# Six-axis grinding robot arm

## Who it is for
- Foundries and small metal shops that grind and polish castings by hand. They can't keep staff for dusty, heavy work.
- They order the arm from our catalogue and fit their own grinder or compliant tool unit.

## Work
- Floor-standing arm with six powered rotary axes
- Payload 30 kg, working radius 1,850 mm
- Load centre up to 100 mm in front of the tool face and 50 mm off its axis
- 100 N grinding force at that point, in any direction, all shift long
- Repeatability ±0.1 mm

| Axis | Travel, at least | Speed, at least |
|---|---|---|
| 1 | 300° | 130°/s |
| 2 | 160° | 130°/s |
| 3 | 230° | 130°/s |
| 4 | 600° | 180°/s |
| 5 | 180° | 180°/s |
| 6 | 600° | 130°/s |

## Limits
- Mass up to 280 kg
- Foot within a pedestal top 400 mm square; housings above it may overhang
- Grinding dust and coolant spray: IP65

## Fits to
- Pedestal: four M16 anchors on a 290 mm square
- Tools: ten M8 threads, 15 mm deep, on a 105 mm circle, with a 30 mm centring bore
- Separate control cabinet, three-phase 380 V; the arm must unplug from it
- 6 bar air carried up the arm for the tool

## Safety and service
- ISO 10218-1
- Every axis holds its load when power fails
- Solid stops on axes 1 to 3 that withstand the drive's full torque
- Position is kept through a power cut and through routine service

## Supply
- 300 a year
- We machine, cut sheet, weld, paint and assemble. Regional suppliers cast, forge, mould, extrude, cut gears, heat-treat and build electronics. Drives and bearings come from trade catalogues.

---

## What the tool asks of each joint

Grinding lasts all shift, so the static load must stay within each drive's rated torque. Peak torque is kept for acceleration.

I set the links first. Axis 2 lies 170 mm ahead of axis 1 and 520 mm above the pedestal. The upper arm is 828 mm, axis 4 runs 110 mm above axis 3, axis 5 is 680 mm along it, and the tool face is 205 mm further. Stretched, the face reaches 170 + 828 + √(110² + 885²) = 1,890 mm from axis 1.

The load's centre is then 1.83 m from axis 2. The tool asks 294 N × 1.83 m = 538 N m, grinding 183 N m, and the links' own weight about 850 N m by estimate. That makes about 1,570 N m.

| Axis | Static need, N m | Motor | Total ratio | Rated / peak, N m |
|---|---|---|---|---|
| 1 | 200 | 4.5 kW | 120 | 980 / 2,450 |
| 2 | 1,570 | 4.5 kW | 156 | 1,600 / 4,000 |
| 3 | 610 | 2 kW | 121 | 655 / 1,960 |
| 4 | 130 | 750 W | 130 | 153 / 395 |
| 5 | 130 | 600 W | 125 | 191 / 570 |
| 6 | 20 | 600 W | 121 | 58 / 117 |

Each rating is the lesser of motor torque × ratio × efficiency and the reducer's limit. Axis 2 has only 2% in hand and axis 3 only 7%, less than the links' estimated weight can be trusted to. Axis 4's motor turns fastest, at 4,810 r/min for 222°/s, against 6,000 allowed.

## Where the weight and the motors go

| Choice | Taken | Alternative | Why it loses |
|---|---|---|---|
| Elbow drive | motor and reducer on axis 3 | motor at the shoulder with a parallelogram | saves about 130 N m on axis 2, but the linkage reaches a dead point within every 180°; 230° is asked |
| Axis 1 | hollow reducer, motor 115 mm off centre | motor on the axis | it blocks the centre, so eight cables must wrap round the outside |
| Wrist motors | inside the forearm | in the elbow, with nested shafts | saves about 19 N m on axis 3, but fills the cable way and adds a bevel pair for axis 5 |
| Main reducers | cycloidal | planetary | a typical 3 arc-min of play is 1.5 mm at 1,720 mm |
| Upper arm | aluminium | iron | about 29 kg more at 0.4 m adds 115 N m and overruns axis 2 |

The upper arm stands beside the elbow, so the forearm swings past it and stays in the plane of axis 1. Its narrowest section is a closed box 126 mm wide and 98 mm deep with 10 mm walls. Even the full 4,000 N m there gives 4×10⁶ × 63 / 7.2×10⁶ = 35 MPa.

The base and turntable are iron, because their weight loads no lifting axis. The turntable's upright stands on a web 54 mm thick, with a haunch and a knee that spread its load into the drum. Stress at peak torque is estimated at 110 MPa and is still to be tested. The same 4,000 N m pulls two anchors with 4,000 / (2 × 0.29) = 6.9 kN each.

## Turning joints that cables pass through

A 27-tooth pinion drives an 88-tooth gear on the hollow reducer of axis 1. A fixed tube of 57 mm bore keeps the cables off the turning parts. Axis 4 does the same on a smaller scale: a 32:52 gear pair, a hollow strain-wave reducer and a tube of 24 mm bore, which turns with the forearm.

Cables twist by no more than 360° per metre. Axis 1 spreads 170° over at least 0.6 m of slack in the base. Three loose turns in the forearm tube serve axis 4. Axes 2 and 3 use open loops on the arm's far side, which dust can reach. The harness goes in made up: the largest connector that is drawn up the arm is 43.2 mm over the corners, and the entry holes are 46 mm.

## Two drives in one slim wrist

Both wrist motors lie across the forearm. Each drives a 1:1 toothed belt in one cheek of the fork. The far belt turns the axis 5 reducer in the wrist hub. The near belt turns a shaft on axis 5, then a mitre pair, then the axis 6 reducer. Axis 6 would therefore turn slightly when axis 5 moves, and the controller corrects for it.

The reducers' own bearings carry the links. On axis 5 a ball bearing in the near cheek adds radial support and floats axially.

## Stops against full torque

- **Axis 1:** a dog meets a post at 158 mm radius, so 2,450 N m becomes 15.5 kN. The post's 40 × 28 mm tenon sees 15.5 kN × 76 mm / 5,230 mm³ = 225 MPa, in S355.
- **Axis 2:** soft aluminium cups, 22 mm outside and 14 mm inside, hold about 226 mm² × 145 MPa = 33 kN. The cup lies on a chord, 126 mm from the axis, so the peak is 4,000 / 0.126 = 32 kN. At either stop the loaded arm's weight can add about 1,300 N m, which makes (4,000 + 1,300) / 0.126 = 42 kN, and the cup folds.
- **Axis 3:** cups of 18 and 12 mm hold about 20 kN against 1,960 / 0.114 = 17 kN. With 510 N m of weight it is 22 kN, and they fold too.

In a full-speed crash the cups fold and are replaced. At the bar's guaranteed 110 MPa they can fold under the drive alone, and even a solid 22 mm bar holds only 380 × 110 = 42 kN. To hold drive and weight together they must be of mild steel, sized on its guaranteed yield; the blocks, dowels and lugs must then be worked out for the harder blow. On axis 2 a steel cup of the same size would hold 226 mm² × 225 MPa = 51 kN, but at 42 kN its rim would press the cast lug with 186 MPa. That is more than A356 is sure to bear, so the lug needs a wider or harder face. The model that follows doesn't have these cups, and can't be released without them.

## Pieces and how they are made

At 300 a year, sand casting gives hollow links in one piece without permanent metal dies. It asks for 1.2° draft, 3 mm of machining stock and openings that support the cores.

| Pieces | Material | Process |
|---|---|---|
| Base, turntable | ductile iron | sand cast, milled, painted |
| Upper arm, elbow housing and motor cover, forearm, oval covers, wrist body | aluminium A356 | sand cast, machined, painted |
| Roll collar, forearm tube, seal ring, cartridges, pulleys | aluminium 6061-T6 | turned, then drilled or milled |
| Elbow lid, motor plates | aluminium 6061-T6 | milled |
| Crush cups | aluminium 6061-T4 | turned |
| Shafts, roll tube, support sleeve, tool flange | steel C45 | turned; shaft seats ground |
| Waist tube | mild steel S235 | turned |
| Four spur gears | 42CrMo4 at 300 HB | turned, ground seats, hobbed last so no quench distorts the teeth |
| Stop post and dog | S355 | milled |
| Stop blocks, motor adapter | S235 | milled |
| Sheet covers, brackets, pulley washers | S235 | laser cut, one piece bent |
| Clamp rings, pinion washers | C45 | laser cut |
| Gaskets, window plug | nitrile or foam | laser cut |
| Backup board | FR4 | etched and placed |

Motors, reducers, bearings, seals, belts, mitre gears, connectors and cables are bought. Each motor has a brake and an absolute encoder.

## Building and servicing it

Carrier dowels are pressed in on the bench, where an anvil can back them. The waist gearing goes under the turntable, and the turntable on to the base. The shoulder drive, upper arm, elbow, forearm and wrist follow. The wrist motors and two of the three cartridges enter through the cheeks, and the harness is drawn through from the base before the covers close.

Pin holes set each axis to zero. Twelve plugs serve the lubricant chambers. The backup board carries two cells, each behind a diode, so one can be changed while the other holds the turn counters.

## Check against the brief

| Target | Verdict |
|---|---|
| 30 kg and 100 N, all shift | drive torque met by estimate on axes 1, 4, 5 and 6; not shown on axis 2, at 1,570 of 1,600 N m, and axis 3, at 610 of 655. The links' masses must be worked out from the model before release, and the links lightened or the drives enlarged if they overrun; the reducers' bearings under this load are to be tested |
| Radius 1,850 mm | met: 1,890 mm |
| Repeatability ±0.1 mm | to be tested; no encoders on the outputs |
| Travel, axes 1 to 6 | met: 340, 183, 260, 720, 210 and 720° |
| Speed | met: 148°/s on axes 1, 2, 3 and 6; 222°/s on 4 and 5 |
| Mass up to 280 kg | met by estimate: about 250 kg |
| Foot, anchors, tool face | met: 350 mm square; both patterns as asked |
| IP65 | to be tested |
| Cabinet and air | cabinet met: two receptacles at the base; air met only as far as the back of the elbow, so an outside hose must run on to the tool. It isn't in the model yet; its fixings and its slack over axes 4 to 6 are still to be designed |
| Holding without power | met by calculation; the axis 2 brake gives 22 × 156 = 3,430 N m against 1,570. Likewise axes 1, 3, 4, 5 and 6 have 2,640, 1,450, 416, 250 and 242 N m, each above its static need |
| Stops on axes 1 to 3 | missed on axes 2 and 3, to be tested on axis 1. Axis 1's post holds 2,450 N m by calculation, but its socket in the base is not yet checked; on axes 2 and 3 the cups can fold under the drive's push alone, and do when the loaded arm's weight adds to it. The controller limits motors 1 and 2 to the peaks above; they could give more, about 4,120 and 5,700 N m. The first would put 379 MPa in the post, over the 345 MPa yield of S355 this thick, so either the limit must be proved to survive a control fault, or the post and cups must be sized for these torques |
| Position kept | to be tested; the backup cells supply the turn counters |
| ISO 10218-1 | to be assessed |
| 300 a year | met by the chosen processes |

The trade-offs are these:

- Reducer bearings can't take the load at the drives' peak acceleration. The controller therefore stretches the ramps, to about 1 s for axis 2 at full reach.
- The axis 1 post has no buffer. A full-speed crash bends it, and it is then replaced. The dog is 35 mm deep and overlaps it by 27 mm in height. Stretched and loaded, the arm has about 300 kg m² by estimate, which is ½ × 300 × 2.58² = 1,000 J at 148°/s. The tenon bends at about 2,700 N m, so the post leans 36° while it takes up this and 700 J of the drive's push: 2,700 × 0.63 = 1,700 J. Its edge then sinks 9 mm, and 18 mm of overlap is left; a dog with only 10 mm would ride over it. A crash test must still prove this, with the dog's screws and the post's socket.
- Axes 4 and 6 have only controller limits.
- Thick places in the base, turntable, upper arm and cast covers may hold small voids, so the first castings are to be sectioned.

design.py (build123d, millimetres) builds the pieces and their assembly, and ends with product, the parts list, where each made piece names the folder of its shop programs. Its other words: bodies: what moves as one, the first standing still; joins: how the copies of a body hold; joints: a tree, each at 0 in the pose drawn; couples: gears, screws, belts and cables; cables: drawn only; order: each copy with the way it comes from, and how far; show: about six seconds of the product at work; stands: false if it is held, hung or bolted down; mounted: what a wall, door or bench holds; yearly: how many are made in a year; spec: the ratings, loads, sizes and flows of such a product; drives: what moves each axis; tools: tool points with their payload; tolerances: datums, sizes and fits that matter, by piece. Part 1 of 5:

FILE: design.py
"""Six-axis grinding arm: 30 kg payload, 1,850 mm working radius."""

import math
from dataclasses import dataclass
from functools import cache

from build123d import *


X, Y, Z = Vector(1, 0, 0), Vector(0, 1, 0), Vector(0, 0, 1)
LOW = (Align.CENTER, Align.CENTER, Align.MIN)

# ---- Axes ----
SHOULDER_X, SHOULDER_Z = -170, 520
ARM_LENGTH = 828
ROLL_Z = 110  # axis 4 above axis 3
FOREARM_LENGTH = 680
WRIST_LENGTH = 205
ARM_LEAN, FOREARM_DIP, WRIST_BEND = 33, 4, 48
SHOULDER_RANGE, ELBOW_RANGE, BEND_RANGE = (-120, 63), 130, (-110, 100)  # from upright, each way from in line, and from straight
OVERRUN = 1.5  # degrees from the end of a range to its stop

# ---- Casting and fastening ----
STOCK = 3  # machining allowance
DRAFT = 1.2
EDGE_BREAK = 0.3  # on the outer edges of machined faces
GASKET_T, GASKET_FREE = 1, 1.2  # fitted and as cut
FOAM_T, FOAM_FREE = 2, 3  # likewise, on a face that stays as cast
CLEARANCE = {3: 3.4, 4: 4.5, 5: 5.5, 6: 6.6, 8: 9, 10: 11, 12: 13.5}
HEAD = {3: 5.5, 4: 7, 5: 8.5, 6: 10, 8: 13, 10: 16, 12: 18}  # ISO 4762
COUNTERBORE = {5: 9.5, 6: 11, 8: 14, 10: 18, 12: 20}
PITCH = {3: 0.5, 4: 0.7, 5: 0.8, 6: 1, 8: 1.25, 10: 1.5, 12: 1.75}
KEYS = {14: (5, 5, 3, 2.3), 19: (6, 6, 3.5, 2.8), 24: (8, 7, 4, 3.3)}  # DIN 6885: width, height, depth in shaft, depth in hub
KEY_LENGTH = {14: 14, 19: 22, 24: 32}
KEY_START = 3
END_SCREW = {14: 5, 19: 6, 24: 8}
PINION_WASHER_D, PINION_WASHER_T = {19: 26, 24: 30}, 6  # the end washers that span the pinions' bores
FIT, PRESS = 0.04, 0.08  # play of a pilot in its seat; interference of a pressed tube
SLIP = 0.02  # play of a bearing ring that slides into place
ZERO_PIN, WRIST_ZERO_PIN, TOOL_PIN = 10, 6, 5  # the pins that set axes 1 to 3, 4 and 5, and 6 to zero
DOWEL_SLOT_SPARE, DOWEL_SLOT_DEPTH, DOWEL_SLOT_LEAD = 3, 12, 0.4  # radial slots for the carriers' dowels of axes 1 to 4
PORT_SPOT = 14  # spot face of a grease port on a round wall
RUBBER_T = 6  # window plug
SHOULDER_BUFFER, ELBOW_BUFFER = (22, 14, 40, 6), (18, 12, 20, 5)  # crush cups at the stops of axes 2 and 3: outside, bore, length and screw
SHOULDER_STOP_DOWEL, ELBOW_STOP_DOWEL = (12, 36), (10, 26)  # diameter and length; m6 in H7, a locating fit, each shut in between two blind holes
STOP_DOWEL_ZONE = 0.02  # true position of their holes
RACE_GRIP, LIP_SQUEEZE, V_RING_FREE = 0.02, 0.16, 0.99  # of an outer ring in its seat; of a lip on its shaft; a V-ring's bore before it is stretched on

# ---- Base ----
FOOT, FOOT_R, FOOT_TOP, FOOT_RELIEF, FOOT_SOLE, FOOT_EDGE = 350, 24, 23, 5, 84, 1
ANCHOR_PITCH, ANCHOR_D, ANCHOR_PAD, ANCHOR_TOP = 290, 17.5, 56, 29
CONE_FOOT_R, CONE_KNEE_R, CONE_TOP_R, CONE_KNEE_Z, BASE_TOP = 152, 134, 131, 162, 218
BASE_WALL = 9
DECK_Z = 188  # underside of the reducer's deck
BOX_X, BOX_HALF, BOX_BOTTOM, BOX_TOP, BOX_BLEND = 240, 108, 18, 170, 5
BOX_MID = (BOX_BOTTOM + BOX_TOP) / 2
BOX_MOUTH = (166, 108)
SIDE_PAD, SIDE_PAD_X, SIDE_PAD_Z, SIDE_PAD_Y = (106, 118), 183, 97, -113
BUFFER_OUTLINE, BUFFER_TOP = [(231, 40), (231, 88), (185, 88), (185, 68), (213, 40)], 215
POST_T, POST_FOOT_Z, POST_SCREW_X, POST_SHOULDER_Z = 28, 183, 220, 232
POST_TENON, POST_TENON_Z, POST_R, POST_WALL = (158, 198), 146, 5.5, 12  # the tenon that stands in the base's socket
POST_OUTLINE = [(POST_TENON[0], POST_TENON_Z), (POST_TENON[1], POST_TENON_Z), (POST_TENON[1], POST_FOOT_Z), (238, POST_FOOT_Z), (238, POST_SHOULDER_Z),
                (186, POST_SHOULDER_Z), (186, 266), (174, 272), (POST_TENON[0], 272)]
POST_SOCKET, POST_SOCKET_X = (POST_TENON[1] - POST_TENON[0] + 3 * POST_R + 1, POST_T + 0.1), (sum(POST_TENON) + POST_R) / 2
POST_HOLES = [(187, 204), (205, 204)]
SUMP_D, SUMP_DEPTH, DRAIN_AT = 104, 8, (12, 129, 206.5)  # grease drain under reducer 1
WAIST_ZERO_AT, WAIST_ZERO_BOSS = (-30, 144), 30
BATTERY_Y, BATTERY_Z, BATTERY_COVER, BATTERY_MOUTH = 168, 92, (150, 120), (116, 86)
FLOOR_PLATE_D, FLOOR_PLATE_Z, FLOOR_MOUTH, FLOOR_SCREW_COUNT = 262, 7, 228, 12
COVER_T = 2.5
PLATE_T = 4
SOCKETS = {"power": (16, -24), "signal": (16, 24)}
SOCKET_FLANGE, SOCKET_BODY, SOCKET_HOLE, SOCKET_PITCH, SOCKET_DEPTH = (140, 43, 4), (120, 41, 29), (112, 35), (130, 32), 36  # heavy-duty connector, size 24B
AIR_AT, EARTH_AT, BOND_AT = (-68, 22), (-68, -22), (0, -50)
UNION_THREAD, UNION_HOLE, UNION_HEX, UNION_L = 14, 14.5, 17, 24  # M14x1 bulkhead union
TERMINAL_T, TERMINAL_REACH, TERMINAL_H = 1, 11, 12  # angled ring terminal
BOARD, BOARD_T, BOARD_HOLES, STANDOFF_H = (100, 72), 1.6, (90, 62), 8
BOARD_R, BOARD_PLUG_AT = 3, (0, 27)
CELLS_AT, CELL_PEGS, CELL_PEG_D = [(-24, -22), (-24, -3)], [(2.75, 6), (49.25, -6)], 2.6  # AA holders on the board, each cell behind its own diode
WAIST_TUBE_D, WAIST_TUBE_SEAT, WAIST_TUBE_BORE, WAIST_TUBE_TOP = 65, 68, 57, 351

# ---- Cable ways: diameter and place of each cable ----
TRUNK = [(13, 5.4, 0), (10, -6.9, 0), (6, -1.8, -8.7), (4, -2, 7.5)]  # power, signals, air and earth, as a round bundle
TRUNK_AT = (14, 8)
WAIST_WAYS = [(10, 3, -14), (6, 14, -10), (10, -14, -2), (6, -10, -13), *[(d, TRUNK_AT[0] + u, TRUNK_AT[1] + v) for d, u, v in TRUNK]]
TRUNK_WAYS = [(d, *at) for (d, *_), at in zip(TRUNK, ((-9.5, 0), (3, 0), (13, 0), (8, 8)))]  # side by side in a cable entry
NECK_WAYS = [(6, 4, -4), (5, 4, 4), (6, -4, -4), (5, -4, 4)]
ENTRY_HOLE, ENTRY_FRAME, ENTRY_T, ENTRY_PITCH = 46, (72, 54), 17, 60  # split cable entry; the power trunk's connector, 43.2 over its corners, passes its hole
CLIP_BORE, CLIP_T, CLIP_W, CLIP_REACH, CLIP_AT = 24, 2.5, 15, 26, (65, 404)  # the trunk's clip on the turntable's bracket: y and z
INSERT_T, INSERT_SQUEEZE = 8, 1.5  # a sealing insert's rim is squeezed, which closes it round the cables
CROWN_WAY, CROWN_CUP, CROWN_INSERT = 58, 68, (69, 9.6)  # the crown's cable way, the cup over it, and its insert before it is squeezed
CROWN_RING_D, CROWN_CIRCLE = 90, 80  # the ring that clamps this insert
GRIP, GRIP_PITCH, GRIP_X, GRIP_PLATE_T = (30, 50, 36), 33, -42, 6  # block clamp DIN 3015 group 3 on axis 4, in the elbow
GRIP_PLATE_OUTLINE, GRIP_PLATE_SCREWS = [(18, 51), (18, 65), (-5, 65), (-28, 88), (-28, 134), (-56, 134), (-56, 82), (-22, 51)], [(-11, 58), (11, 58)]
GUIDE_AT, GUIDE_FOOT, GUIDE_H, GUIDE_W, GUIDE_T, GUIDE_BEND = (-188, 74), 46, 120, 18, 3, 3  # angle on the elbow's far side that holds the trunk clear of the upper arm
GUIDE_SCREWS_X, GUIDE_CLIP_Z = (22, 38), 110

# ---- Turntable ----
TABLE_Z, TABLE_R, TABLE_T = 280, 158, 15
DRUM_R, DRUM_TOP, CROWN_R, CROWN_TOP = 135, 345, 60, 364
LUG_X, LUG_Y, LUG_W, LUG_H = (-79, 97), 162, 25, 22
WAIST_MODULE, WAIST_TEETH = 2, (27, 88)
PINION_ANGLE = -73
PINION_R = WAIST_MODULE * sum(WAIST_TEETH) / 2
PINION_X, PINION_Y = PINION_R * math.cos(math.radians(PINION_ANGLE)), PINION_R * math.sin(math.radians(PINION_ANGLE))
PINION_BOSS_R, PINION_BORE, MOTOR_PAD, MOTOR_PAD_T, MOTOR_PAD_Z, MOTOR_PAD_EDGE = 47, 64, 140, 14, 402, 4
ADAPTER, ADAPTER_T, ADAPTER_PILOT = 150, 18, 80
GEAR_Z, GEAR_W, GEAR_ROOF = 308, 16, 329
GEAR_BEARING, GEAR_FLOAT = (85, 110, 13), 0.3  # 6817, and the end room over its outer ring
TUBE_SEAL, TUBE_SEAL_Z = (WAIST_TUBE_D, 85, 8), GEAR_ROOF + GEAR_BEARING[2] + 2
PINION_BEARING, PINION_BEARING_Z, PINION_CLIP = (40, 62, 12), 342, (37.5, 1.85, 1.75)  # 6908 just above the mesh; groove and thickness of its circlip DIN 471
UPRIGHT_R, UPRIGHT_FACE, UPRIGHT_BACK, UPRIGHT_BOSS_R, SHOULDER_MOTOR_Y, SHOULDER_SEAT_Y = 140, 19, 84, 102, 5, 62
UPRIGHT_EDGE, UPRIGHT_BLEND = 8, 5
WEB_OUTLINE, WEB_Y = [(-274, 438), (-160, 336), (-48, 336), (-48, 470)], (28, 82)
WEB_MID = sum(WEB_Y) / 2  # the upright's two cores meet here
HAUNCH_OUTLINE, HAUNCH_Y = [(-60, 340), (44, 340), (24, 360), (-8, 366), (-30, 378), (-43, 398), (-48, 422), (-60, 422)], 46  # spreads the web's load over the drum
KNEE_OUTLINE = [(-160, 336), (-122, 300), (-90, 300), (-90, 340), (-163, 340)]  # under the web, down the drum's wall
RIB_X, RIB_T, RIB_Y = -62, 13, -10
GUSSET_OUTLINE, GUSSET_Y = [(-294, 492), (-274, 438), (-160, 336), (-105, 336), (-105, 348), (-156, 348), (-264, 445), (-284, 496)], -48
BRACKET_X, BRACKET_TOP, BRACKET_Y = 26, 574, (52, 78)
BRACKET_OUTLINE = [(-60, 420), (BRACKET_X, 420), (BRACKET_X, 500), (2, 528), (-10, 528), (-10, BRACKET_TOP - 1), (-60, BRACKET_TOP - 1)]
BRACKET_BOSS_X, BRACKET_BOSS_D, BRACKET_BOSS_Z = -11, 28, 524
BRACKET_HOLES = [(-9, 484), (12, 484)]
MARK_Y, MARK_HOLES = (50, 60), (148, 169)  # zero-mark lug on top of the upright: radii of its holes
STOP_R, STOP_HALF, STOP_FOOT, STOP_T = (116, 140), 20, (44, 165), 36  # shoulder stop: radii and half angle of its faces, corner of its foot
STOP_SCREW_X, STOP_DOWEL_X, STOP_SCREW_R, STOP_RELIEF = 12, 33, 153, (134, 11)  # it reaches over the reducer's screws
STOP_BUFFER_R, STOP_BUFFER_Z = sum(STOP_R) / 2, 24.5
STOP_BUFFER_TURN = math.degrees(math.asin(SHOULDER_BUFFER[2] / 2 / STOP_BUFFER_R))  # each cup lies on a chord of that circle
DOG_OUTLINE, DOG_T = [(-204, -11), (-156, -11), (-153, -29), (-124, -29), (-124, 29), (-153, 29), (-156, 11), (-204, 11)], 35  # deep enough to hold the post when a crash has bent it
DOG_SCREWS = [(-145, -18), (-145, 18)]

# ---- Upper arm: z along it from axis 2 ----
ARM_PARTING, ARM_WALL = 168, 10
ARM_ROWS = [(20, 98, 140, 192), (100, 92, 141, 198), (165, 82, 144, 222), (235, 73, 148, 242), (330, 66, 150, 249), (450, 63, 150, 249),
            (560, 63, 150, 248), (635, 66, 148, 238), (700, 72, 143, 210), (760, 78, 139, 196), (815, 82, 137, 193)]  # z, half width, near face, far face
ARM_ROOM_ROWS = [(40, 70, 145, 190), (100, 72, 145, 194), (165, 74, 145, 220), *ARM_ROWS[3:8], (700, 66, 144, 208), (750, 58, 141, 192), (795, 54, 141, 189)]
ARM_THROATS, ARM_THROAT_HALF = [[(70, 148, 186), (100, 148, 186), (160, 158, 186)], [(715, 146, 186), (770, 146, 186)]], 24  # z, floor and roof of the ways for the trunks' connectors
ARM_HUBS = [(0, 113, 97, 144, 198, 88), (ARM_LENGTH, 94, 101, 138, 200, 70)]  # z, radius, rim, floor, cover face, pocket radius
HUB_COVER_LAP, HUB_PORT_DEPTH, ARM_BOND_AT = 16, 11, (34, -20)
CLAMP_RING_T, CLAMP_RING_W = 4, 21  # steel rings under the carrier screws' heads
HUB_LUG_R, HUB_LUG_Y, HUB_LUG_SPAN = 144, 98, (11, 28)  # stop lugs on the shoulder hub: degrees at tip and root
ARM_MARK_Z, ARM_MARK, ARM_MARK_Y = 163, (38, 36), 88
ELBOW_STOP_R, ELBOW_STOP_HALF, ELBOW_STOP_Y, ELBOW_STOP_SCREWS = (104, 142), 21, (80, 106), (18, 123)
ELBOW_STOP_DOWELS, ELBOW_PAD_T = (33, 116), 30

# ---- Elbow: x backward from axis 3 ----
ELBOW_FRONT, ELBOW_REAR, ELBOW_HALF, ELBOW_TOP, ELBOW_CHIN = -200, 12, 72, 251, 21
ELBOW_ROOF_HALF, ELBOW_EAVE, ELBOW_EDGE, ELBOW_BLEND = 44, 222, 5, 3
ELBOW_WALL = 8
ELBOW_RING_R, ELBOW_MOTOR_Y, ELBOW_MOUTH_R = 100, 24, 76
COLLAR_R, COLLAR_X, ROLL_SEAT_X = 82, -232, -206
ROOF_BOSSES, ROOF_BOSS_R, ROOF_BOSS_TOP = [(x, y) for x in (-148, -72) for y in (-57, 57)], 12, 256
OVAL_PAD, OVAL_PAD_AT, OVAL_PAD_PITCH, OVAL_PAD_Y = (54, 24), (-120, 147), 32, -77
ROLL_MODULE, ROLL_TEETH = 2, (32, 52)
ROLL_MOTOR_Z = ROLL_Z + ROLL_MODULE * sum(ROLL_TEETH) / 2
ROLL_MOTOR_X, BULKHEAD_X, ROLL_GEAR_X, ROLL_GEAR_W = -104, -118, -142, 18
ROLL_PORT_Z = 207
ROLL_BEARING, ROLL_SEAL, ROLL_BOSS_X = (30, 42, 7), (30, 42, 7), -99  # 6806 behind a lip seal
ELBOW_PORT_AT, ROLL_OUTLET_X = (103, 37, -10), -150  # grease port of axis 3 and oil outlet of axis 4
ELBOW_ZERO_R, ELBOW_LUG_T = 133, 16
ROLL_ZERO_X, ROLL_ZERO_TURN = -245, 40  # where the zero pin slants into the roll collar: x, and degrees above the far side
ROLL_ZERO_LUG, ROLL_ZERO_W = (29, 41), 20  # the faces of its guide, along the pin
ROLL_ZERO_SPOT, ROLL_ZERO_SINK, ROLL_ZERO_DEPTH = 8, 4.5, 8  # spot face in the collar, square to the pin, and the hole in its floor
ROLL_TUBE_BORE = 24
LID_BOTTOM, LID_T, LID_EDGE, LID_SCREWS = 115, 14, 4, [(y, z) for y in (-62, 62) for z in (128, 211)]
ELBOW_ENTRY = (-161, 36)  # the harness enters the far side here
ELBOW_DOG_R, ELBOW_DOG_Y, ELBOW_BUFFER_R, ELBOW_BUFFER_Y = (104, 125), (54, 101), 114, 90  # the dog of axis 3, its rib inside the wall, and its cups
JUNCTIONS = {"power": ((-78, 25), (36, 26)), "signal": ((-82, 61), (30, 16))}  # place and size of the trunks' connectors under the motor cover
JUNCTION_IN, JUNCTION_OUT = 14, 30  # how far they stand to each side of their plate
JUNCTION_WINDOW = [(-56, 7), (-56, 74), (-102, 74), (-102, 24), (-98, 7)]
JUNCTION_OUTLINE = [(-54, 8), (-54, 56), (-40, 66), (-40, 82), (-120, 82), (-120, 36), (-98, 8)]
JUNCTION_SCREWS = [(-112, 44), (-112, 75), (-47, 75)]
CAP_Y, CAP_SHOULDER, CAP_FACE, CAP_WALL = -75, -174, -200, 5
CAP_FACETS = [((-150, 115), (-140, 89)), ((-170, 105), (-146, 84)), ((-180, 84), (-149, 76)), ((-175, 62), (-145, 65)), ((-142, 37), (-125, 51)),
              ((-108, 5), (-82, 15)), ((-105, -12), (-75, -3)), ((-97, -42), (-71, -27)), ((-78, -66), (-55, -46)), ((-48, -91), (-35, -62)),
              ((-10, -101), (-8, -69)), ((8, -105), (8, -72)), ((46, -94), (32, -64)), ((58, -82), (41, -54)), ((78, -70), (53, -45)),
              ((89, -47), (62, -27)), ((100, -32), (70, -15)), ((104, 8), (75, 13)), ((96, 43), (68, 33)), ((76, 70), (54, 51)),
              ((54, 85), (33, 63)), ((30, 100), (12, 69)), ((-12, 105), (-17, 73)), ((-31, 103), (-33, 71)), ((-48, 93), (-52, 60)),
              ((-108, 101), (-112, 73))]  # each corner at the shoulder and on the face
CAP_EARS, CAP_EAR_T = [(-80, 106, 90), (70, 84.5, 55), (101.5, -44.5, -35)], 9  # x, z and heading of each screw ear
CAP_WINDOW, CAP_WINDOW_AT, CAP_WINDOW_R, CAP_BOTTOM = (38, 76), (-41, -150), 9, -104
CAP_WELL_Z, CAP_LEDGE_Z, CAP_LEDGE = -53, -57, 3  # the well behind the window, and the ledge for its plug
CAP_RIM, CAP_LIP = 9, 2  # the cover's sealing rim, and the lip round its gasket

# ---- Roll collar and forearm tube ----
COLLAR_GAP, ROLL_COLLAR_R, ROLL_COLLAR_L, ROLL_COLLAR_STEP = 3, 80, 48, 36
TUBE_R, TUBE_BORE_R, TUBE_FLANGE_R, TUBE_FLANGE_T, TUBE_PILOT = 55, 47, 78, 15, 106
TUBE_CIRCLE, NECK_CIRCLE, NECK_BORE = 134, 72, 54
V_RING_W, V_RING_GROOVE = 8, 155  # fitted width of a V-140L, under the collar's skirt

# ---- Forearm: x backward from axis 5 ----
CHEEK_R, CHEEK_L = 79, 180
FORK_MID, FORK_HALF = 9, 75
CHEEK_SEAT, CHEEK_FACE = 93, 112  # from the fork's middle
POCKET_R = 68
BLOCK_FRONT, BLOCK_HALF, NECK_END, NECK_WALL, FORE_WALL = 106, 64, 300, 14, 7
HATCH, HATCH_MOUTH, HATCH_PITCH = (104, 100), 90, 84
OVAL_FLANGE_T, OVAL_H, OVAL_CROWN_R, OVAL_WALL, OVAL_SCREW_R, OVAL_SCREW_HALF, OVAL_SINK = 10, 24, 62, 4.5, 70, 63, 5.5
PULLEY_TEETH, BELT_PITCH, BELT_W = 24, 5, 12  # HTD 5M
PULLEY_R = PULLEY_TEETH * BELT_PITCH / (2 * math.pi) - 0.57
PULLEY_L, PULLEY_FLANGE_D, PULLEY_TEETH_FROM, GROOVE_R, GROOVE_DEPTH, PULLEY_WASHER_T = 22, 44, 8, 1.6, 2.2, 2
PULLEY_TIP_R = 0.45  # the tooth tips clear the root fillets of an HTD 5M belt
BEND_BELT, FLANGE_BELT = 410, 540
BEND_MOTOR_X, FLANGE_MOTOR_X = ((length - PULLEY_TEETH * BELT_PITCH) / 2 for length in (BEND_BELT, FLANGE_BELT))
MOTOR_PLATE_T, MOTOR_PLATE_SCREWS = 6, [(x, z) for x in (-8, 8) for z in (-39, 39)]
TAKE_UP = 1.5  # a motor plate slides so far each way to tension its belt
MOTOR_PLATE_OUTLINE = [(30, -26), (30, 26), (14, 46), (-14, 46), (-30, 26), (-30, -26), (-14, -46), (14, -46)]
SUPPORT_BEARING, SUPPORT_SEAL = (50, 72, 12), (55, 72, 8)  # 6910 behind a lip seal
SLEEVE_D, SLEEVE_FLANGE, SLEEVE_CIRCLE, SLEEVE_FLANGE_T, RETAINER_BORE = 80, 104, 93, 5, 66
BEND_DRAIN_Y, BEND_DRAIN_TURN, BEND_DRAIN_CIRCLE, BEND_DRAIN_D = 95, 135, 42, 5  # the grease leaves reducer 5 through the cartridge and the far cheek
HAND_HOLES = [((142, 12), (54, 84)), ((211, 0), (50, 84))]  # place and size in each cheek, facing a motor's sockets
BEND_ZERO_R, BEND_PAD_HALF = 60, 30

HUB_R, HUB_NEAR, HUB_FAR, NOSE_R, NOSE_X, SCOOP_R = 74, -64, 82, 75, -155, 104
BEND_SEAT_Y, CROSS_SEAT_Y, NOSE_SEAT_X = 48, -58, -105
CARTRIDGE_PILOT, CARTRIDGE_FLANGE, CARTRIDGE_CIRCLE, BEND_PILOT = 50, 78, 66, 54
SHAFT_BEARING, SHAFT_END, SHAFT_END_L = (17, 30, 7), 14, 21  # 6903
MITRE_MODULE, MITRE_TEETH, MITRE_BACK = 2, 20, 37
BEND_SPAN, CROSS_SPAN, NOSE_SPAN = 35, 54, 81  # between each shaft's keyed ends
SHAFT_SEAL, SEAL_LAND = (17, 28, 7), 10  # lip seal where a shaft leaves the grease, and the length that it takes
WRIST_PLUG_X, MITRE_PLUG_Y = -120, -32
SEAL_RING_R, SEAL_RING_L = 64, 26.5
FLANGE_D, FLANGE_T = 135, 22
FLANGE_FACE_D, FLANGE_CIRCLE, FLANGE_BORE = 115, 105, 30.04  # the tool face: ten M8, 15 deep, and a centring bore
FLANGE_GROOVE = (42, 94, 7)  # inner and outer diameter, depth


@dataclass(frozen=True)
class Motor:
    """An AC servo motor: flange face on z = 0, shaft along +z, sockets toward +x."""
    side: float
    length: float
    spigot: float
    spigot_h: float
    circle: float
    screw: int
    flange_t: float
    shaft: int
    shaft_l: float
    shoulder: float
    stator_l: float
    body_l: float
    cap_d: float


@dataclass(frozen=True)
class Reducer:
    """A reducer unit: the case's seat on z = 0, the output face at z = face."""
    spigot: float
    spigot_l: float
    flange: float
    flange_t: float
    nose: float
    nose_z: float
    carrier: float
    face: float
    case_screws: tuple  # count, thread, circle
    out_screws: tuple
    dowel: int
    bore: float
    recess: float  # room of the first stage's spur gears
    recess_l: float
    ring: float  # bore of the O-ring in the output face


BIG_MOTOR = Motor(130, 225, 110, 6, 145, 8, 13, 24, 55, 10, 135, 181, 105)
ELBOW_MOTOR = Motor(100, 205, 95, 3, 115, 8, 10, 19, 55, 10, 128, 172, 80)
ROLL_MOTOR = Motor(80, 125, 70, 3, 90, 5, 8, 19, 35, 6, 72, 101, 60)
WRIST_MOTOR = Motor(60, 140, 50, 3, 70, 4, 7, 14, 28, 7, 84, 114, 44)
BIG_SOCKET_Z, BIG_SOCKET_OUT, BIG_SIGNAL_Z = -138, 110, -210
WAIST_RV = Reducer(199, 8, 244, 60, 244, 60, 176, 67, (14, 10, 222), (9, 12, 143), 10, 72, 96, 46, 110)
SHOULDER_RV = Reducer(204, 28, 260, 22, 200, 52, 180, 60, (12, 10, 240), (12, 12, 150), 10, 42, 118, 24, 124)
ELBOW_RV = Reducer(160, 24, 189, 18, 156, 38, 138, 46, (16, 8, 174), (12, 10, 114), 8, 34, 88, 20, 92)
ROLL_WAVE = Reducer(120, 26, 142, 16, 120, 30, 106, 40, (12, 5, 131), (8, 8, 84), 6, 56, 0, 0, 64)
BEND_RV = Reducer(113, 22, 133, 14, 110, 30, 94, 36, (12, 5, 123), (8, 8, 76), 0, 24, 62, 16, 60)
FLANGE_RV = Reducer(103, 22, 122, 12, 96, 26, 82, 32, (8, 5, 112), (6, 6, 65), 6, 24, 46, 16, 50)
CASE_RING_Z = -5  # the O-ring on each spigot
WAIST_INPUT_D, ROLL_INPUT_D, ROLL_INPUT_X = 124, 56, -162
WAIST_GEAR_CIRCLE, ROLL_GEAR_CIRCLE, GEAR_PILOT_L = 108, 46, 3


# ---- Places ----
def facing(point, axis):
    """A place whose z points along axis."""
    return Location(Plane(origin=point, x_dir=Y if abs(axis.X) > 0.999 else X - axis * axis.X, z_dir=axis))


def spot(place, x=0, y=0, z=0):
    return (place * Pos(x, y, z)).position


def way(place):
    return spot(place, z=1) - spot(place)


def ring(place, circle, count, z=0, start=0):
    angles = [math.radians(start + 360 * k / count) for k in range(count)]
    return [spot(place, circle / 2 * math.cos(a), circle / 2 * math.sin(a), z) for a in angles]


def corners(place, width, height, z=0):
    return [spot(place, i * width / 2, j * height / 2, z) for i, j in ((1, 1), (-1, 1), (-1, -1), (1, -1))]


def case_ring(unit, place, z):
    count, _, circle = unit.case_screws
    return ring(place, circle, count, z, 0 if unit is SHOULDER_RV else 180 / count)


def out_ring(unit, place, z):
    count, _, circle = unit.out_screws
    return ring(place, circle, count, z, 180 / count)


def dowel_spot(unit, place, z):
    return ring(place, unit.out_screws[2], 1, z)


def motor_ring(motor, place, z=0):
    return ring(place, motor.circle, 4, z, 45)


GROUND = Location()
SHOULDER = Pos(SHOULDER_X, 0, SHOULDER_Z)
ARM = SHOULDER * Rot(0, ARM_LEAN, 0)
ARM_TOP = Pos(0, 0, ARM_LENGTH)
ELBOW = ARM * ARM_TOP * Rot(0, -ARM_LEAN - FOREARM_DIP, 0)
FOREARM = ELBOW * Pos(-FOREARM_LENGTH, 0, ROLL_Z)
WRIST = FOREARM * Rot(0, -WRIST_BEND, 0)

WAIST_SEAT = facing((0, 0, TABLE_Z), -Z)
SHOULDER_SEAT = facing((0, SHOULDER_SEAT_Y, 0), Y)
ELBOW_SEAT = facing((0, ELBOW_HALF, 0), Y)
ROLL_SEAT = facing((ROLL_SEAT_X, 0, ROLL_Z), -X)
BEND_SEAT = facing((0, BEND_SEAT_Y, 0), Y)
FLANGE_SEAT = facing((NOSE_X, 0, 0), -X)
WAIST_MOTOR_AT = Pos(PINION_X, PINION_Y, MOTOR_PAD_Z + ADAPTER_T) * Rot(180, 0, 90)
SHOULDER_MOTOR_AT = SHOULDER * facing((0, SHOULDER_MOTOR_Y, 0), Y) * Rot(0, 0, -90)
ELBOW_MOTOR_AT = facing((0, ELBOW_MOTOR_Y, 0), Y) * Rot(0, 0, -90)
ROLL_MOTOR_AT = facing((ROLL_MOTOR_X, 0, ROLL_MOTOR_Z), -X) * Rot(0, 0, 90)
BEND_MOTOR_AT = facing((BEND_MOTOR_X, FORK_MID + CHEEK_SEAT, 0), Y)
FLANGE_MOTOR_AT = facing((FLANGE_MOTOR_X, FORK_MID - CHEEK_SEAT, 0), -Y)
REAR_FACE = facing((BOX_X, 0, BOX_MID), X)
BATTERY_FACE = facing((0, BATTERY_Y, BATTERY_Z), Y)
FLOOR_FACE = facing((0, 0, FLOOR_PLATE_Z), -Z)
LID_FACE = facing((ELBOW_REAR, 0, 0), X)
HATCH_FACE = facing((BLOCK_FRONT, 0, 0), -X)
NECK_FACE = facing((NECK_END, 0, 0), X)
COLLAR_AT = facing((COLLAR_X - COLLAR_GAP, 0, ROLL_Z), -X)
TUBE_AT = COLLAR_AT * Pos(0, 0, ROLL_COLLAR_L)
TUBE_L = FOREARM_LENGTH - NECK_END + COLLAR_X - COLLAR_GAP - ROLL_COLLAR_L
CHEEKS = [facing((CHEEK_L / 2, FORK_MID + side * CHEEK_FACE, 0), side * Y) for side in (-1, 1)]
HUB_FACES = [facing((0, hub[4], hub[0]), Y) for hub in ARM_HUBS]
BEND_SHAFT_AT = facing((0, FORK_MID + CHEEK_SEAT + WRIST_MOTOR.shoulder - BEND_SPAN, 0), Y)
CROSS_SHAFT_AT = facing((0, -MITRE_BACK, 0), -Y)
NOSE_SHAFT_AT = facing((-MITRE_BACK, 0, 0), -X)
FLANGE_AT = facing((FLANGE_T - WRIST_LENGTH, 0, 0), -X)


# ---- Machined features: a piece is cut by them, and its programs follow them ----
@dataclass
class Holes:
    """Holes from the given points into the work, against axis. kind: drill, tap, ream or spot. head, sink: a counterbore."""
    name: str
    points: list
    axis: Vector
    d: float
    depth: float
    kind: str = "drill"
    through: float = 0  # the drill breaks out at this depth
    head: float = 0
    sink: float = 0


@dataclass
class Seat:
    """A round seat or bore whose mouth is at centre. cored: cast hollow. inner: the opening in its floor."""
    name: str
    centre: Vector
    axis: Vector
    d: float
    depth: float
    inner: float = 0
    lead: float = 0
    cored: bool = True
    above: float = 0  # stock in front of the mouth
    island: float = 0  # a boss that stays in the middle

    @property
    def through(self):
        return self.inner > self.d - 1


@dataclass
class Flat:
    """A face that is milled across; length lies along the place's x."""
    name: str
    place: Location
    length: float
    width: float
    above: float = STOCK + 1

    @property
    def axis(self):
        return way(self.place)


@dataclass
class Pocket:
    """A pocket with round corners, sunk from the place."""
    name: str
    place: Location
    outline: list
    radius: float
    depth: float

    @property
    def axis(self):
        return way(self.place)


@dataclass
class Slot:
    """A round-ended slot with a lead-in, sunk from the place; length lies along the place's x."""
    name: str
    place: Location
    length: float
    width: float
    depth: float
    lead: float

    @property
    def axis(self):
        return way(self.place)

    def outline(self):
        with BuildSketch(Plane(self.place)) as outline:
            SlotOverall(self.length, self.width)
        return outline.sketch


def tapped(name, points, axis, thread, depth, through=0):
    return Holes(name, points, axis, thread, depth, "tap", through)


def clear(name, points, axis, thread, depth, sink=0):
    return Holes(name, points, axis, CLEARANCE[thread], depth, "drill", depth, COUNTERBORE[thread] if sink else 0, sink)


def reamed(name, points, axis, d, depth):
    return Holes(name, points, axis, d, depth, "ream")


def dowel_slot(name, unit, seat, depth=DOWEL_SLOT_DEPTH):
    """A carrier's pilot centres it and its dowel only clocks it, so the dowel has room toward and away from the axis."""
    place = seat * Pos(dowel_spot(unit, GROUND, unit.face)[0]) * Rot(180, 0, 0)
    return Slot(name, place, unit.dowel + DOWEL_SLOT_SPARE, unit.dowel + SLIP, depth, DOWEL_SLOT_LEAD)


def port(name, point, axis, length, spot_face=0):
    """A grease port for an M8 plug, sunk in a spot face where the wall is round."""
    face = [Holes(f"{name} face", [Vector(point) + axis * spot_face], axis, PORT_SPOT, spot_face, "spot")] * bool(spot_face)
    return [*face, tapped(name, [Vector(point)], axis, 8, 11, through=length)]


def polar(radius, angle):
    """A point of a sketch, turned from +y toward +x."""
    return radius * math.sin(math.radians(angle)), radius * math.cos(math.radians(angle))


def box_outline(width, height):
    return [(width / 2, height / 2), (-width / 2, height / 2), (-width / 2, -height / 2), (width / 2, -height / 2)]


def shape_of(points, radius=0, plane=Plane.XY):
    """A sketch of a polygon with rounded corners."""
    area = sum(a[0] * b[1] - b[0] * a[1] for a, b in zip(points, [*points[1:], points[0]]))
    with BuildSketch(plane) as sketch:
        Polygon(*(points if area > 0 else points[::-1]), align=None)
        if radius:
            fillet(sketch.vertices(), radius)
    return sketch.sketch


def inset(points, by):
    """A counter-clockwise polygon with each side moved inward."""
    moved = []
    for a, b, c in zip([points[-1], *points], points, [*points[1:], points[0]]):
        u, v = (Vector(b) - Vector(a)).normalized(), (Vector(c) - Vector(b)).normalized()
        p = Vector(b) + Z.cross(u + v) * (by / (1 + u.dot(v)))
        moved.append((p.X, p.Y))
    return moved


def lean(height, angle=DRAFT):
    return abs(height) * math.tan(math.radians(angle))


def side_plane(y):
    """Sketches in x and z; it faces -y."""
    return Plane.XZ.offset(-y)


def turn(profile, place=GROUND, mode=Mode.ADD):
    """Revolves (radius, z) points about the place's z."""
    plane = Plane(place)
    revolve(shape_of(profile, plane=Plane(plane.origin, x_dir=plane.x_dir, z_dir=-plane.y_dir)), Axis(plane.origin, plane.z_dir), mode=mode)


def rod(d, start, end, place=GROUND, mode=Mode.ADD):
    with Locations(place * Pos(0, 0, min(start, end))):
        Cylinder(d / 2, abs(end - start), align=LOW, mode=mode)


def block(x, y, z, mode=Mode.ADD):
    with Locations((min(x), min(y), min(z))):
        Box(abs(x[1] - x[0]), abs(y[1] - y[0]), abs(z[1] - z[0]), align=Align.MIN, mode=mode)


def cutters(f):
    """The solids that a feature takes away."""
    with BuildPart() as cut:
        if isinstance(f, Flat):
            with Locations(f.place):
                Box(f.length, f.width, f.above, align=LOW)
        elif isinstance(f, Pocket):
            extrude(shape_of(f.outline, f.radius, Plane(f.place)), -f.depth)
        elif isinstance(f, Slot):
            extrude(f.outline(), -f.depth)
            extrude(Pos(f.axis * -f.lead) * f.outline(), f.lead, taper=-45)
        elif isinstance(f, Seat):
            r = f.d / 2
            mouth = [(r, -f.lead), (r + f.lead, 0)] if f.lead else [(r, f.above)]
            turn([(f.island / 2, -f.depth), (r, -f.depth), *mouth, (f.island / 2, mouth[-1][1])], facing(f.centre, f.axis))
        else:
            rod(f.d, -f.depth, 0)
            if f.head:
                rod(f.head, -f.sink, 0)
            if f.kind == "tap" and f.through > f.depth:
                rod(tap_drill(f.d), -f.through, 0)
    return [facing(p, f.axis) * cut.part for p in f.points] if isinstance(f, Holes) else [cut.part]


def tap_drill(thread):
    return round(thread - PITCH[thread] + 0.01, 1)


def machine(features):
    """Cuts the faces and seats, and then the holes, from the part that is being built."""
    for holes in (False, True):
        if solids := [solid for f in features if isinstance(f, Holes) == holes for solid in cutters(f)]:
            add(solids, mode=Mode.SUBTRACT)


def stepped(steps, edge, inside=False):
    """The (radius, z) line along (diameter, from, to) steps, with each outer corner chamfered."""
    line, s = [], -1 if inside else 1
    for k, (d, z0, z1) in enumerate(steps):
        before = edge and d and (k == 0 or s * (d - steps[k - 1][0]) > 2 * edge)
        after = edge and d and (k == len(steps) - 1 or s * (d - steps[k + 1][0]) > 2 * edge)
        line += [(d / 2 - s * edge, z0), (d / 2, z0 + edge)] if before else [(d / 2, z0)]
        line += [(d / 2, z1 - edge), (d / 2 - s * edge, z1)] if after else [(d / 2, z1)]
    return line


@dataclass
class Round:
    """A turned shape: (diameter, from, to) steps outside and inside, z rising."""
    outer: list
    inner: list = ()
    edge: float = 0.5

    def profile(self):
        bore = stepped(self.inner or [(0, self.outer[0][1], self.outer[-1][2])], self.edge, True)
        return stepped(self.outer, self.edge) + bore[::-1]


def keyway(shaft, start, end):
    """A hub's keyway, toward +x."""
    width, _, _, depth = KEYS[shaft]
    block((0, shaft / 2 + depth), (-width / 2, width / 2), (start, end), Mode.SUBTRACT)


def key_seat(shaft, middle):
    """A shaft's key seat, toward +x."""
    width, _, depth, _ = KEYS[shaft]
    with BuildSketch(Plane.YZ.offset(shaft / 2 - depth)) as slot:
        with Locations((0, middle)):
            SlotOverall(KEY_LENGTH[shaft], width, rotation=90)
    extrude(slot.sketch, depth + 1, mode=Mode.SUBTRACT)


def key_middle(shaft):
    return KEY_START + KEY_LENGTH[shaft] / 2


# ---- Base ----
REAR_PLATE = (2 * BOX_HALF - 6, BOX_TOP - BOX_BOTTOM - 4)


def rim_screws(place, width, height, z):
    """A screw at each corner and in the middle of each side keeps a sheet cover down on its gasket."""
    return corners(place, width, height, z) + [spot(place, i * width / 2, j * height / 2, z) for i, j in ((0, -1), (1, 0), (0, 1), (-1, 0))]


def rear_screws(place, z=0):
    return rim_screws(place, REAR_PLATE[0] - 20, REAR_PLATE[1] - 20, z)


def battery_screws(place, z=0):
    return rim_screws(place, BATTERY_COVER[0] - 16, BATTERY_COVER[1] - 16, z)


def floor_screws(place, z=0):
    return ring(place, FLOOR_PLATE_D - 16, FLOOR_SCREW_COUNT, z)


@cache
def base_shell():
    with BuildPart() as shell:
        with BuildSketch(Plane.XY.offset(BOX_BOTTOM)) as foot:
            RectangleRounded(FOOT, FOOT, FOOT_R)
        extrude(amount=FOOT_TOP - BOX_BOTTOM, taper=2)
        fillet(shell.faces().sort_by(Axis.Z)[-1].edges(), FOOT_EDGE)
        extrude(foot.sketch, -BOX_BOTTOM - STOCK, taper=2)
        for angle in (0, 90):  # the foot stands on its four corners
            span = FOOT / 2 - FOOT_SOLE
            relief = [(-span - 3, -STOCK), (span + 3, -STOCK), (span, FOOT_RELIEF), (-span, FOOT_RELIEF)]
            extrude(shape_of(relief, plane=Plane.XZ.rotated((0, 0, angle))), FOOT, both=True, mode=Mode.SUBTRACT)
        with BuildPart(mode=Mode.PRIVATE) as pad:  # one anchor pad
            with BuildSketch(Plane.XY.offset(FOOT_TOP - FOOT_EDGE)) as outline:
                with Locations((FOOT / 2 - ANCHOR_PAD, FOOT / 2 - ANCHOR_PAD)):
                    Rectangle(ANCHOR_PAD - FOOT_EDGE / 2, ANCHOR_PAD - FOOT_EDGE / 2, align=Align.MIN)
                *inner, outer = outline.vertices().sort_by_distance((0, 0, 0))
                fillet(inner, 9)
                fillet(outline.vertices().sort_by_distance(outer)[0], FOOT_R)
            extrude(amount=ANCHOR_TOP - FOOT_TOP + FOOT_EDGE, taper=5)
            fillet(pad.faces().sort_by(Axis.Z)[-1].edges(), FOOT_EDGE)
        with PolarLocations(0, 4):
            add(pad.part)
        with BuildPart() as body:  # the rear box blends into the cone
            end = BOX_X + 2 + lean(BOX_TOP - BOX_BOTTOM)
            extrude(shape_of([(40, -BOX_HALF), (end, -BOX_HALF), (end, BOX_HALF), (40, BOX_HALF)], plane=Plane.XY.offset(BOX_BOTTOM)), BOX_TOP - BOX_BOTTOM, taper=DRAFT)
            fillet(body.edges().filter_by(Axis.X).group_by(Axis.Z)[-1], 6)
            turn([(0, BOX_BOTTOM), (CONE_FOOT_R + 1, BOX_BOTTOM), (CONE_KNEE_R, CONE_KNEE_Z), (CONE_TOP_R, BASE_TOP + STOCK), (0, BASE_TOP + STOCK)])
            fillet(body.edges(Select.NEW).filter_by(lambda e: e.center().Z > BOX_BOTTOM + 1 and e.center().X > 40), BOX_BLEND)
        with BuildSketch(Plane.XZ):  # and the cone into the foot
            with BuildLine():
                blend = RadiusArc((CONE_FOOT_R + 10, FOOT_TOP), (CONE_FOOT_R - 1.5, FOOT_TOP + 10), 12)
                Polyline(blend @ 1, (0, FOOT_TOP + 10), (0, FOOT_TOP), blend @ 0)
            make_face()
        revolve(axis=Axis.Z)
        with BuildSketch(side_plane(6 - BOX_HALF)):
            with Locations((SIDE_PAD_X, SIDE_PAD_Z)):
                RectangleRounded(*SIDE_PAD, 8)
        extrude(amount=6 - BOX_HALF - SIDE_PAD_Y)
        fillet(shell.faces().filter_by(Plane.XZ).filter_by(lambda f: abs(f.center().Y - SIDE_PAD_Y) < 0.1)[0].edges(), 2)
        for side in (-1, 1):  # guard blocks beside the stop post
            with BuildPart() as guard:
                extrude(shape_of([(x, side * y) for x, y in BUFFER_OUTLINE], 5, Plane.XY.offset(BOX_TOP - 2)), BUFFER_TOP - BOX_TOP + 2, taper=2)
                fillet(guard.faces().sort_by(Axis.Z)[-1].edges(), 2)
        extrude(shape_of([(174, -22), (BOX_X - 1, -22), (BOX_X - 1, 22), (174, 22)], 4, Plane.XY.offset(BOX_TOP - 2)), POST_FOOT_Z + STOCK - BOX_TOP + 2, taper=3)
        half, end = POST_T / 2 + POST_WALL, POST_SOCKET_X + POST_SOCKET[0] / 2 + 4
        extrude(shape_of([(120, -half), (end, -half), (end, half), (120, half)], 4, Plane.XY.offset(BOX_TOP - 2)), POST_FOOT_Z - BOX_TOP + 1, taper=3)  # the post's socket
        half, top = BATTERY_COVER[0] / 2 + 6, BATTERY_Z + BATTERY_COVER[1] / 2 + 3
        end = BATTERY_Y + STOCK + lean(top - FOOT_TOP)
        extrude(shape_of([(-half, 60), (half, 60), (half, end), (-half, end)], 4, Plane.XY.offset(FOOT_TOP - 1)), top - FOOT_TOP + 1, taper=DRAFT)  # battery box
        with BuildSketch(Plane.XY.offset(top - 2)):  # zero boss of axis 1
            with Locations((WAIST_ZERO_AT[0], WAIST_ZERO_AT[1] - WAIST_ZERO_BOSS / 2)):
                SlotOverall(2 * WAIST_ZERO_BOSS, WAIST_ZERO_BOSS, rotation=90)
        extrude(amount=BASE_TOP - top + 1, taper=DRAFT)
    return shell.part


@cache
def base_room():
    """The hollow of the cone and its two boxes."""
    with BuildPart() as room:
        r = FLOOR_MOUTH / 2
        turn([(0, -STOCK - 1), (r, -STOCK - 1), (r, FOOT_TOP - 2), (CONE_FOOT_R - BASE_WALL - 2, FOOT_TOP + 8), (CONE_KNEE_R - BASE_WALL, CONE_KNEE_Z),
              (CONE_KNEE_R - BASE_WALL - 2, DECK_Z - 6), (CONE_KNEE_R - BASE_WALL - 16, DECK_Z + 10), (96, DECK_Z + 10), (86, DECK_Z - STOCK), (0, DECK_Z - STOCK)])
        with BuildSketch(Plane.YZ.offset(60)):
            with Locations((0, BOX_MID + 1)):
                RectangleRounded(2 * (BOX_HALF - BASE_WALL - 3), BOX_TOP - BOX_BOTTOM - 2 * BASE_WALL - 6, 10)
        extrude(amount=BOX_X - 60 - 18)
        for side in (-1, 1):  # the guard blocks are cored out
            extrude(shape_of([(x, side * y) for x, y in inset(BUFFER_OUTLINE, BASE_WALL + 1)], 2.5, Plane.XY.offset(BOX_TOP - 20)), BUFFER_TOP - BOX_TOP + 20 - BASE_WALL)
        extrude(shape_of(box_outline(*BOX_MOUTH), 12, Plane(REAR_FACE)), 20, both=True)
        extrude(shape_of(box_outline(*BATTERY_MOUTH), 10, Plane(BATTERY_FACE).offset(10)), -30)
        extrude(shape_of(box_outline(BATTERY_COVER[0] - 6, BATTERY_COVER[1]), 10, Plane(BATTERY_FACE * Pos(0, 5, -15))), -70)
        socket_wall = box_outline(*(size + 2 * POST_WALL for size in POST_SOCKET))
        extrude(shape_of(socket_wall, 8, Plane(Pos(POST_SOCKET_X + 1, 0, POST_TENON_Z - 8))), BOX_TOP - POST_TENON_Z + 8, mode=Mode.SUBTRACT)
    return room.part


WAIST_FACE_Z = TABLE_Z - WAIST_RV.face

BASE_CUTS = [
    Flat("soles", facing((0, 0, 0), -Z), FOOT + 10, FOOT + 10),
    Holes("anchor holes", corners(GROUND, ANCHOR_PITCH, ANCHOR_PITCH), -Z, ANCHOR_D, ANCHOR_TOP, through=ANCHOR_TOP),
    Seat("floor plate recess", Vector(0, 0, 0), -Z, FLOOR_PLATE_D + 2, FLOOR_PLATE_Z, FLOOR_MOUTH, cored=False),
    tapped("floor plate screws", floor_screws(FLOOR_FACE), -Z, 5, 9),
    Seat("deck underside", Vector(0, 0, DECK_Z), -Z, 168, 0, WAIST_TUBE_SEAT - 2 * STOCK, cored=False, above=STOCK + 1),
    Seat("cable tube bore", Vector(0, 0, DECK_Z), -Z, WAIST_TUBE_SEAT, WAIST_FACE_Z - DECK_Z + STOCK, WAIST_TUBE_SEAT, lead=1),
    clear("carrier screws", out_ring(WAIST_RV, WAIST_SEAT, TABLE_Z - DECK_Z), -Z, 12, WAIST_FACE_Z - DECK_Z + STOCK),
    tapped("bonding screw", [Vector(*BOND_AT, DECK_Z)], -Z, 6, 11),
    Seat("top face", Vector(0, 0, BASE_TOP), Z, 2 * CONE_TOP_R + 6, 0, WAIST_RV.carrier - 2 * STOCK, cored=False, above=STOCK + 1),
    Seat("carrier seat", Vector(0, 0, BASE_TOP), Z, WAIST_RV.carrier + FIT, BASE_TOP - WAIST_FACE_Z, WAIST_TUBE_SEAT - 2 * STOCK, lead=1),
    dowel_slot("carrier dowel slot", WAIST_RV, WAIST_SEAT),
    Seat("grease sump", Vector(0, 0, WAIST_FACE_Z), Z, SUMP_D, SUMP_DEPTH, WAIST_TUBE_SEAT - 2 * STOCK),
    *port("waist grease outlet", DRAIN_AT, Y, 80, 4),
    reamed("waist zero hole", [Vector(*WAIST_ZERO_AT, BASE_TOP - 1)], Z, ZERO_PIN, 18),
    Flat("stop post slot", Pos(207, 0, POST_FOOT_Z), 68, POST_T + 0.4),
    Pocket("stop post socket", Pos(POST_SOCKET_X, 0, POST_FOOT_Z), box_outline(*POST_SOCKET), POST_R, POST_FOOT_Z - POST_TENON_Z + 1),
    tapped("stop post screw", [Vector(POST_SCREW_X, 0, POST_FOOT_Z)], Z, 12, 22),
    Holes("anchor spot faces", corners(GROUND, ANCHOR_PITCH, ANCHOR_PITCH, ANCHOR_TOP), Z, 32, 2, "spot"),
    Flat("connector face", REAR_FACE, 2 * BOX_HALF + 8, BOX_TOP - BOX_BOTTOM + 40, 2 * STOCK + 2),
    tapped("connector plate screws", rear_screws(REAR_FACE), X, 5, 11),
    Flat("battery face", BATTERY_FACE * Pos(0, -4, 0), BATTERY_COVER[0] + 20, BATTERY_COVER[1] + 14, 2 * STOCK + 2),
    tapped("battery cover screws", battery_screws(BATTERY_FACE), Y, 5, 9),
]


@cache
def make_base():
    with BuildPart() as base:
        add(base_shell())
        add(base_room(), mode=Mode.SUBTRACT)
        machine(BASE_CUTS)
    return base.part


# ---- Turntable ----
UPRIGHT = SHOULDER * facing((0, 0, 0), Y)
PINION_AXIS = Pos(PINION_X, PINION_Y, 0)
PINION_BAND = (PINION_BEARING_Z - 2, PINION_BEARING_Z + PINION_BEARING[2] + 2)
PORT_Z, PORT_Y = 335, PINION_Y - PINION_BOSS_R - 4
SHOULDER_STOP_AT = UPRIGHT * Pos(0, 0, UPRIGHT_BACK)
STOP_SCREWS, STOP_DOWELS = ([(side * x, STOP_SCREW_R) for side in (-1, 1)] for x in (STOP_SCREW_X, STOP_DOWEL_X))
BRACKET_BOSS = Pos(BRACKET_BOSS_X, sum(BRACKET_Y) / 2)
TRUNK_CLIP_AT = facing((BRACKET_X, CLIP_AT[0], CLIP_AT[1] + CLIP_REACH), X)


@cache
def turntable_shell():
    with BuildPart() as shell:
        top = TABLE_Z + TABLE_T
        turn([(0, TABLE_Z - STOCK), (TABLE_R + lean(TABLE_T + STOCK), TABLE_Z - STOCK), (TABLE_R, top), (DRUM_R + 1, top), (DRUM_R - 1, DRUM_TOP), (CROWN_R + 2, DRUM_TOP),
              (CROWN_R, CROWN_TOP), (CROWN_RING_D / 2, CROWN_TOP), (CROWN_RING_D / 2 - 1, CROWN_TOP + STOCK), (0, CROWN_TOP + STOCK)])
        fillet(shell.edges().filter_by(GeomType.CIRCLE).filter_by(lambda e: top - 1 < e.arc_center.Z < DRUM_TOP + 1), 4)
        for x in LUG_X:  # clamping lugs, straight out to both sides
            with BuildPart() as lug:
                extrude(shape_of(box_outline(LUG_W, 2 * LUG_Y), plane=Plane(Pos(x, 0, TABLE_Z - STOCK))), LUG_H + STOCK, taper=DRAFT)
                fillet(lug.edges().group_by(Axis.Z)[1:][0] + lug.edges().group_by(Axis.Z)[-1], 3)
        with BuildSketch(Plane.XY.offset(top - 6)):  # zero-mark tongue above the dog
            with Locations((-TABLE_R, 0)):
                SlotOverall(60, 22)
        extrude(amount=8)
        pad = MOTOR_PAD_Z - MOTOR_PAD_T
        with BuildPart() as boss:
            turn([(0, top - 6), (PINION_BOSS_R - 4, top - 6), (PINION_BOSS_R + 1, top + 3), (PINION_BOSS_R - 0.5, pad - 4), (PINION_BOSS_R + 4, pad), (0, pad)], PINION_AXIS)
            fillet(boss.edges().filter_by(GeomType.CIRCLE).filter_by_position(Axis.Z, top, pad - 1), 8)
        with BuildPart() as motor_pad:
            extrude(shape_of(box_outline(MOTOR_PAD, MOTOR_PAD), 8, Plane(PINION_AXIS).offset(pad)), MOTOR_PAD_T + STOCK, taper=DRAFT)
            fillet(motor_pad.edges().group_by(Axis.Z)[0], MOTOR_PAD_EDGE)
        rod(32, 0, 20, facing((PINION_X, PORT_Y, PORT_Z), Y))  # grease port
        with BuildPart() as upright:
            turn([(0, SHOULDER_MOTOR_Y - STOCK), (UPRIGHT_BOSS_R - 4, SHOULDER_MOTOR_Y - STOCK), (UPRIGHT_BOSS_R + 1, UPRIGHT_FACE), (UPRIGHT_R, UPRIGHT_FACE),
                  (UPRIGHT_R + 0.7, WEB_MID), (UPRIGHT_R, UPRIGHT_BACK + STOCK), (0, UPRIGHT_BACK + STOCK)], UPRIGHT)
            for edge, radius in zip(upright.edges().filter_by_position(Axis.Y, UPRIGHT_FACE - 1, UPRIGHT_FACE + 1).sort_by(SortBy.RADIUS), (UPRIGHT_BLEND, UPRIGHT_EDGE)):
                fillet(edge, radius)
        extrude(shape_of(WEB_OUTLINE, plane=side_plane(WEB_MID)), WEB_MID - WEB_Y[0], both=True, taper=DRAFT)
        extrude(shape_of(KNEE_OUTLINE, plane=side_plane(WEB_Y[1])), WEB_Y[1] - HAUNCH_Y)
        extrude(shape_of(HAUNCH_OUTLINE, plane=side_plane(WEB_Y[1])), WEB_Y[1] - HAUNCH_Y)
        with BuildPart():  # gusset along the web's front edge
            extrude(shape_of(GUSSET_OUTLINE, 3, side_plane(WEB_Y[0] + 4)), WEB_Y[0] + 4 - GUSSET_Y, taper=DRAFT / 2)
            slope = [(UPRIGHT_FACE + 1, 496), (GUSSET_Y, 350), (GUSSET_Y, 500)]
            extrude(shape_of(slope, plane=Plane.YZ), -320, mode=Mode.SUBTRACT)
        rib = [(RIB_Y, DRUM_TOP - 4), (WEB_Y[0] + 4, DRUM_TOP - 4), (WEB_Y[0] + 4, 470), (UPRIGHT_FACE + 2, 470), (RIB_Y, 420)]
        extrude(shape_of(rib, plane=Plane.YZ.offset(RIB_X)), RIB_T)  # rear rib
        extrude(shape_of(BRACKET_OUTLINE, 5, side_plane(BRACKET_Y[1])), BRACKET_Y[1] - BRACKET_Y[0])
        rod(BRACKET_BOSS_D, BRACKET_BOSS_Z, BRACKET_TOP, BRACKET_BOSS)
        with BuildSketch(side_plane(MARK_Y[1])) as mark:
            with Locations((SHOULDER_X, SHOULDER_Z)):
                Polygon((-20, UPRIGHT_R - 6), (20, UPRIGHT_R - 6), (9, MARK_HOLES[1] + 11), (-9, MARK_HOLES[1] + 11), align=None)
            fillet(mark.vertices().group_by(Axis.Y)[-1], 8)
        extrude(amount=MARK_Y[1] - MARK_Y[0])
        with BuildSketch(side_plane(UPRIGHT_BACK + STOCK)):  # ear for the shoulder stop
            with Locations((SHOULDER_X, SHOULDER_Z - STOP_SCREW_R + 10)):
                RectangleRounded(2 * STOP_FOOT[0] + 4, 46, 8)
        extrude(amount=30)
    return shell.part


@cache
def turntable_room():
    """The gear chamber."""
    with BuildPart() as room:
        r = WAIST_RV.spigot / 2 - STOCK
        turn([(0, TABLE_Z - STOCK - 1), (r, TABLE_Z - STOCK - 1), (r, GEAR_Z - 4), (DRUM_R - 14, GEAR_Z - 2), (DRUM_R - 14, GEAR_ROOF), (0, GEAR_ROOF)])
        rod(CROWN_CUP - 2 * STOCK, CROWN_TOP - INSERT_T + STOCK, CROWN_TOP + STOCK + 1)
        r, band, (low, high), top = PINION_BORE / 2 + 2, PINION_BEARING[1] / 2 - STOCK, PINION_BAND, MOTOR_PAD_Z + STOCK + 1  # the slope over the band is the bearing's lead-in
        turn([(0, GEAR_Z - 5), (r, GEAR_Z - 5), (r, low), (band, low), (band, high - STOCK), (r, high + STOCK), (r, top), (0, top)], PINION_AXIS)
    return room.part


TURNTABLE_CUTS = [
    Flat("underside", WAIST_SEAT, 2 * LUG_Y + 34, 2 * LUG_Y + 34),
    Seat("waist reducer spigot", spot(WAIST_SEAT), -Z, WAIST_RV.spigot + FIT, WAIST_RV.spigot_l + 2, WAIST_RV.spigot - 2 * STOCK, lead=1, cored=False),
    Seat("centre gear bearing", Vector(0, 0, GEAR_ROOF), -Z, GEAR_BEARING[1] + SLIP, GEAR_BEARING[2] + GEAR_FLOAT, TUBE_SEAL[1] - 2 * STOCK, lead=1),
    Seat("inner ring relief", Vector(0, 0, GEAR_ROOF + GEAR_BEARING[2]), -Z, GEAR_BEARING[1] - 8, 2, TUBE_SEAL[1] - 2 * STOCK, cored=False),
    Seat("tube seal seat", Vector(0, 0, TUBE_SEAL_Z), -Z, TUBE_SEAL[1], TUBE_SEAL[2], CROWN_WAY - 2 * STOCK, lead=0.5),
    Seat("cable way", Vector(0, 0, TUBE_SEAL_Z + TUBE_SEAL[2]), -Z, CROWN_WAY, INSERT_T, CROWN_WAY),
    tapped("waist case screws", case_ring(WAIST_RV, WAIST_SEAT, 0), -Z, 10, 15),
    tapped("dog screws", [Vector(x, y, TABLE_Z) for x, y in DOG_SCREWS], -Z, 10, TABLE_T, through=TABLE_T),
    reamed("waist zero hole", [Vector(*WAIST_ZERO_AT, TABLE_Z)], -Z, ZERO_PIN, TABLE_T + 1),
    Seat("motor pad", Vector(PINION_X, PINION_Y, MOTOR_PAD_Z), Z, 1.4 * MOTOR_PAD, 0, PINION_BORE, cored=False, above=STOCK + 1),
    Seat("adapter pilot", Vector(PINION_X, PINION_Y, MOTOR_PAD_Z), Z, ADAPTER_PILOT + FIT, 5, PINION_BORE, lead=0.5, cored=False),
    Seat("pinion bearing", spot(PINION_AXIS, z=PINION_BAND[1]), Z, PINION_BEARING[1] + SLIP, PINION_BAND[1] - PINION_BAND[0] + 1, PINION_BEARING[1], cored=False, above=1),
    tapped("waist motor screws", motor_ring(BIG_MOTOR, WAIST_MOTOR_AT, ADAPTER_T), Z, 8, MOTOR_PAD_T, through=MOTOR_PAD_T),
    Seat("shoulder motor face", spot(SHOULDER_MOTOR_AT), -Y, 2 * UPRIGHT_BOSS_R, 0, BIG_MOTOR.spigot - 2 * STOCK, cored=False, above=STOCK + 1),
    Seat("shoulder motor spigot", spot(SHOULDER_MOTOR_AT), -Y, BIG_MOTOR.spigot + FIT, 28, BIG_MOTOR.spigot, lead=0.5),
    tapped("shoulder motor screws", motor_ring(BIG_MOTOR, SHOULDER_MOTOR_AT), -Y, 8, 16),
    *port("shoulder grease inlet", spot(SHOULDER_MOTOR_AT, x=88), -Y, 28),
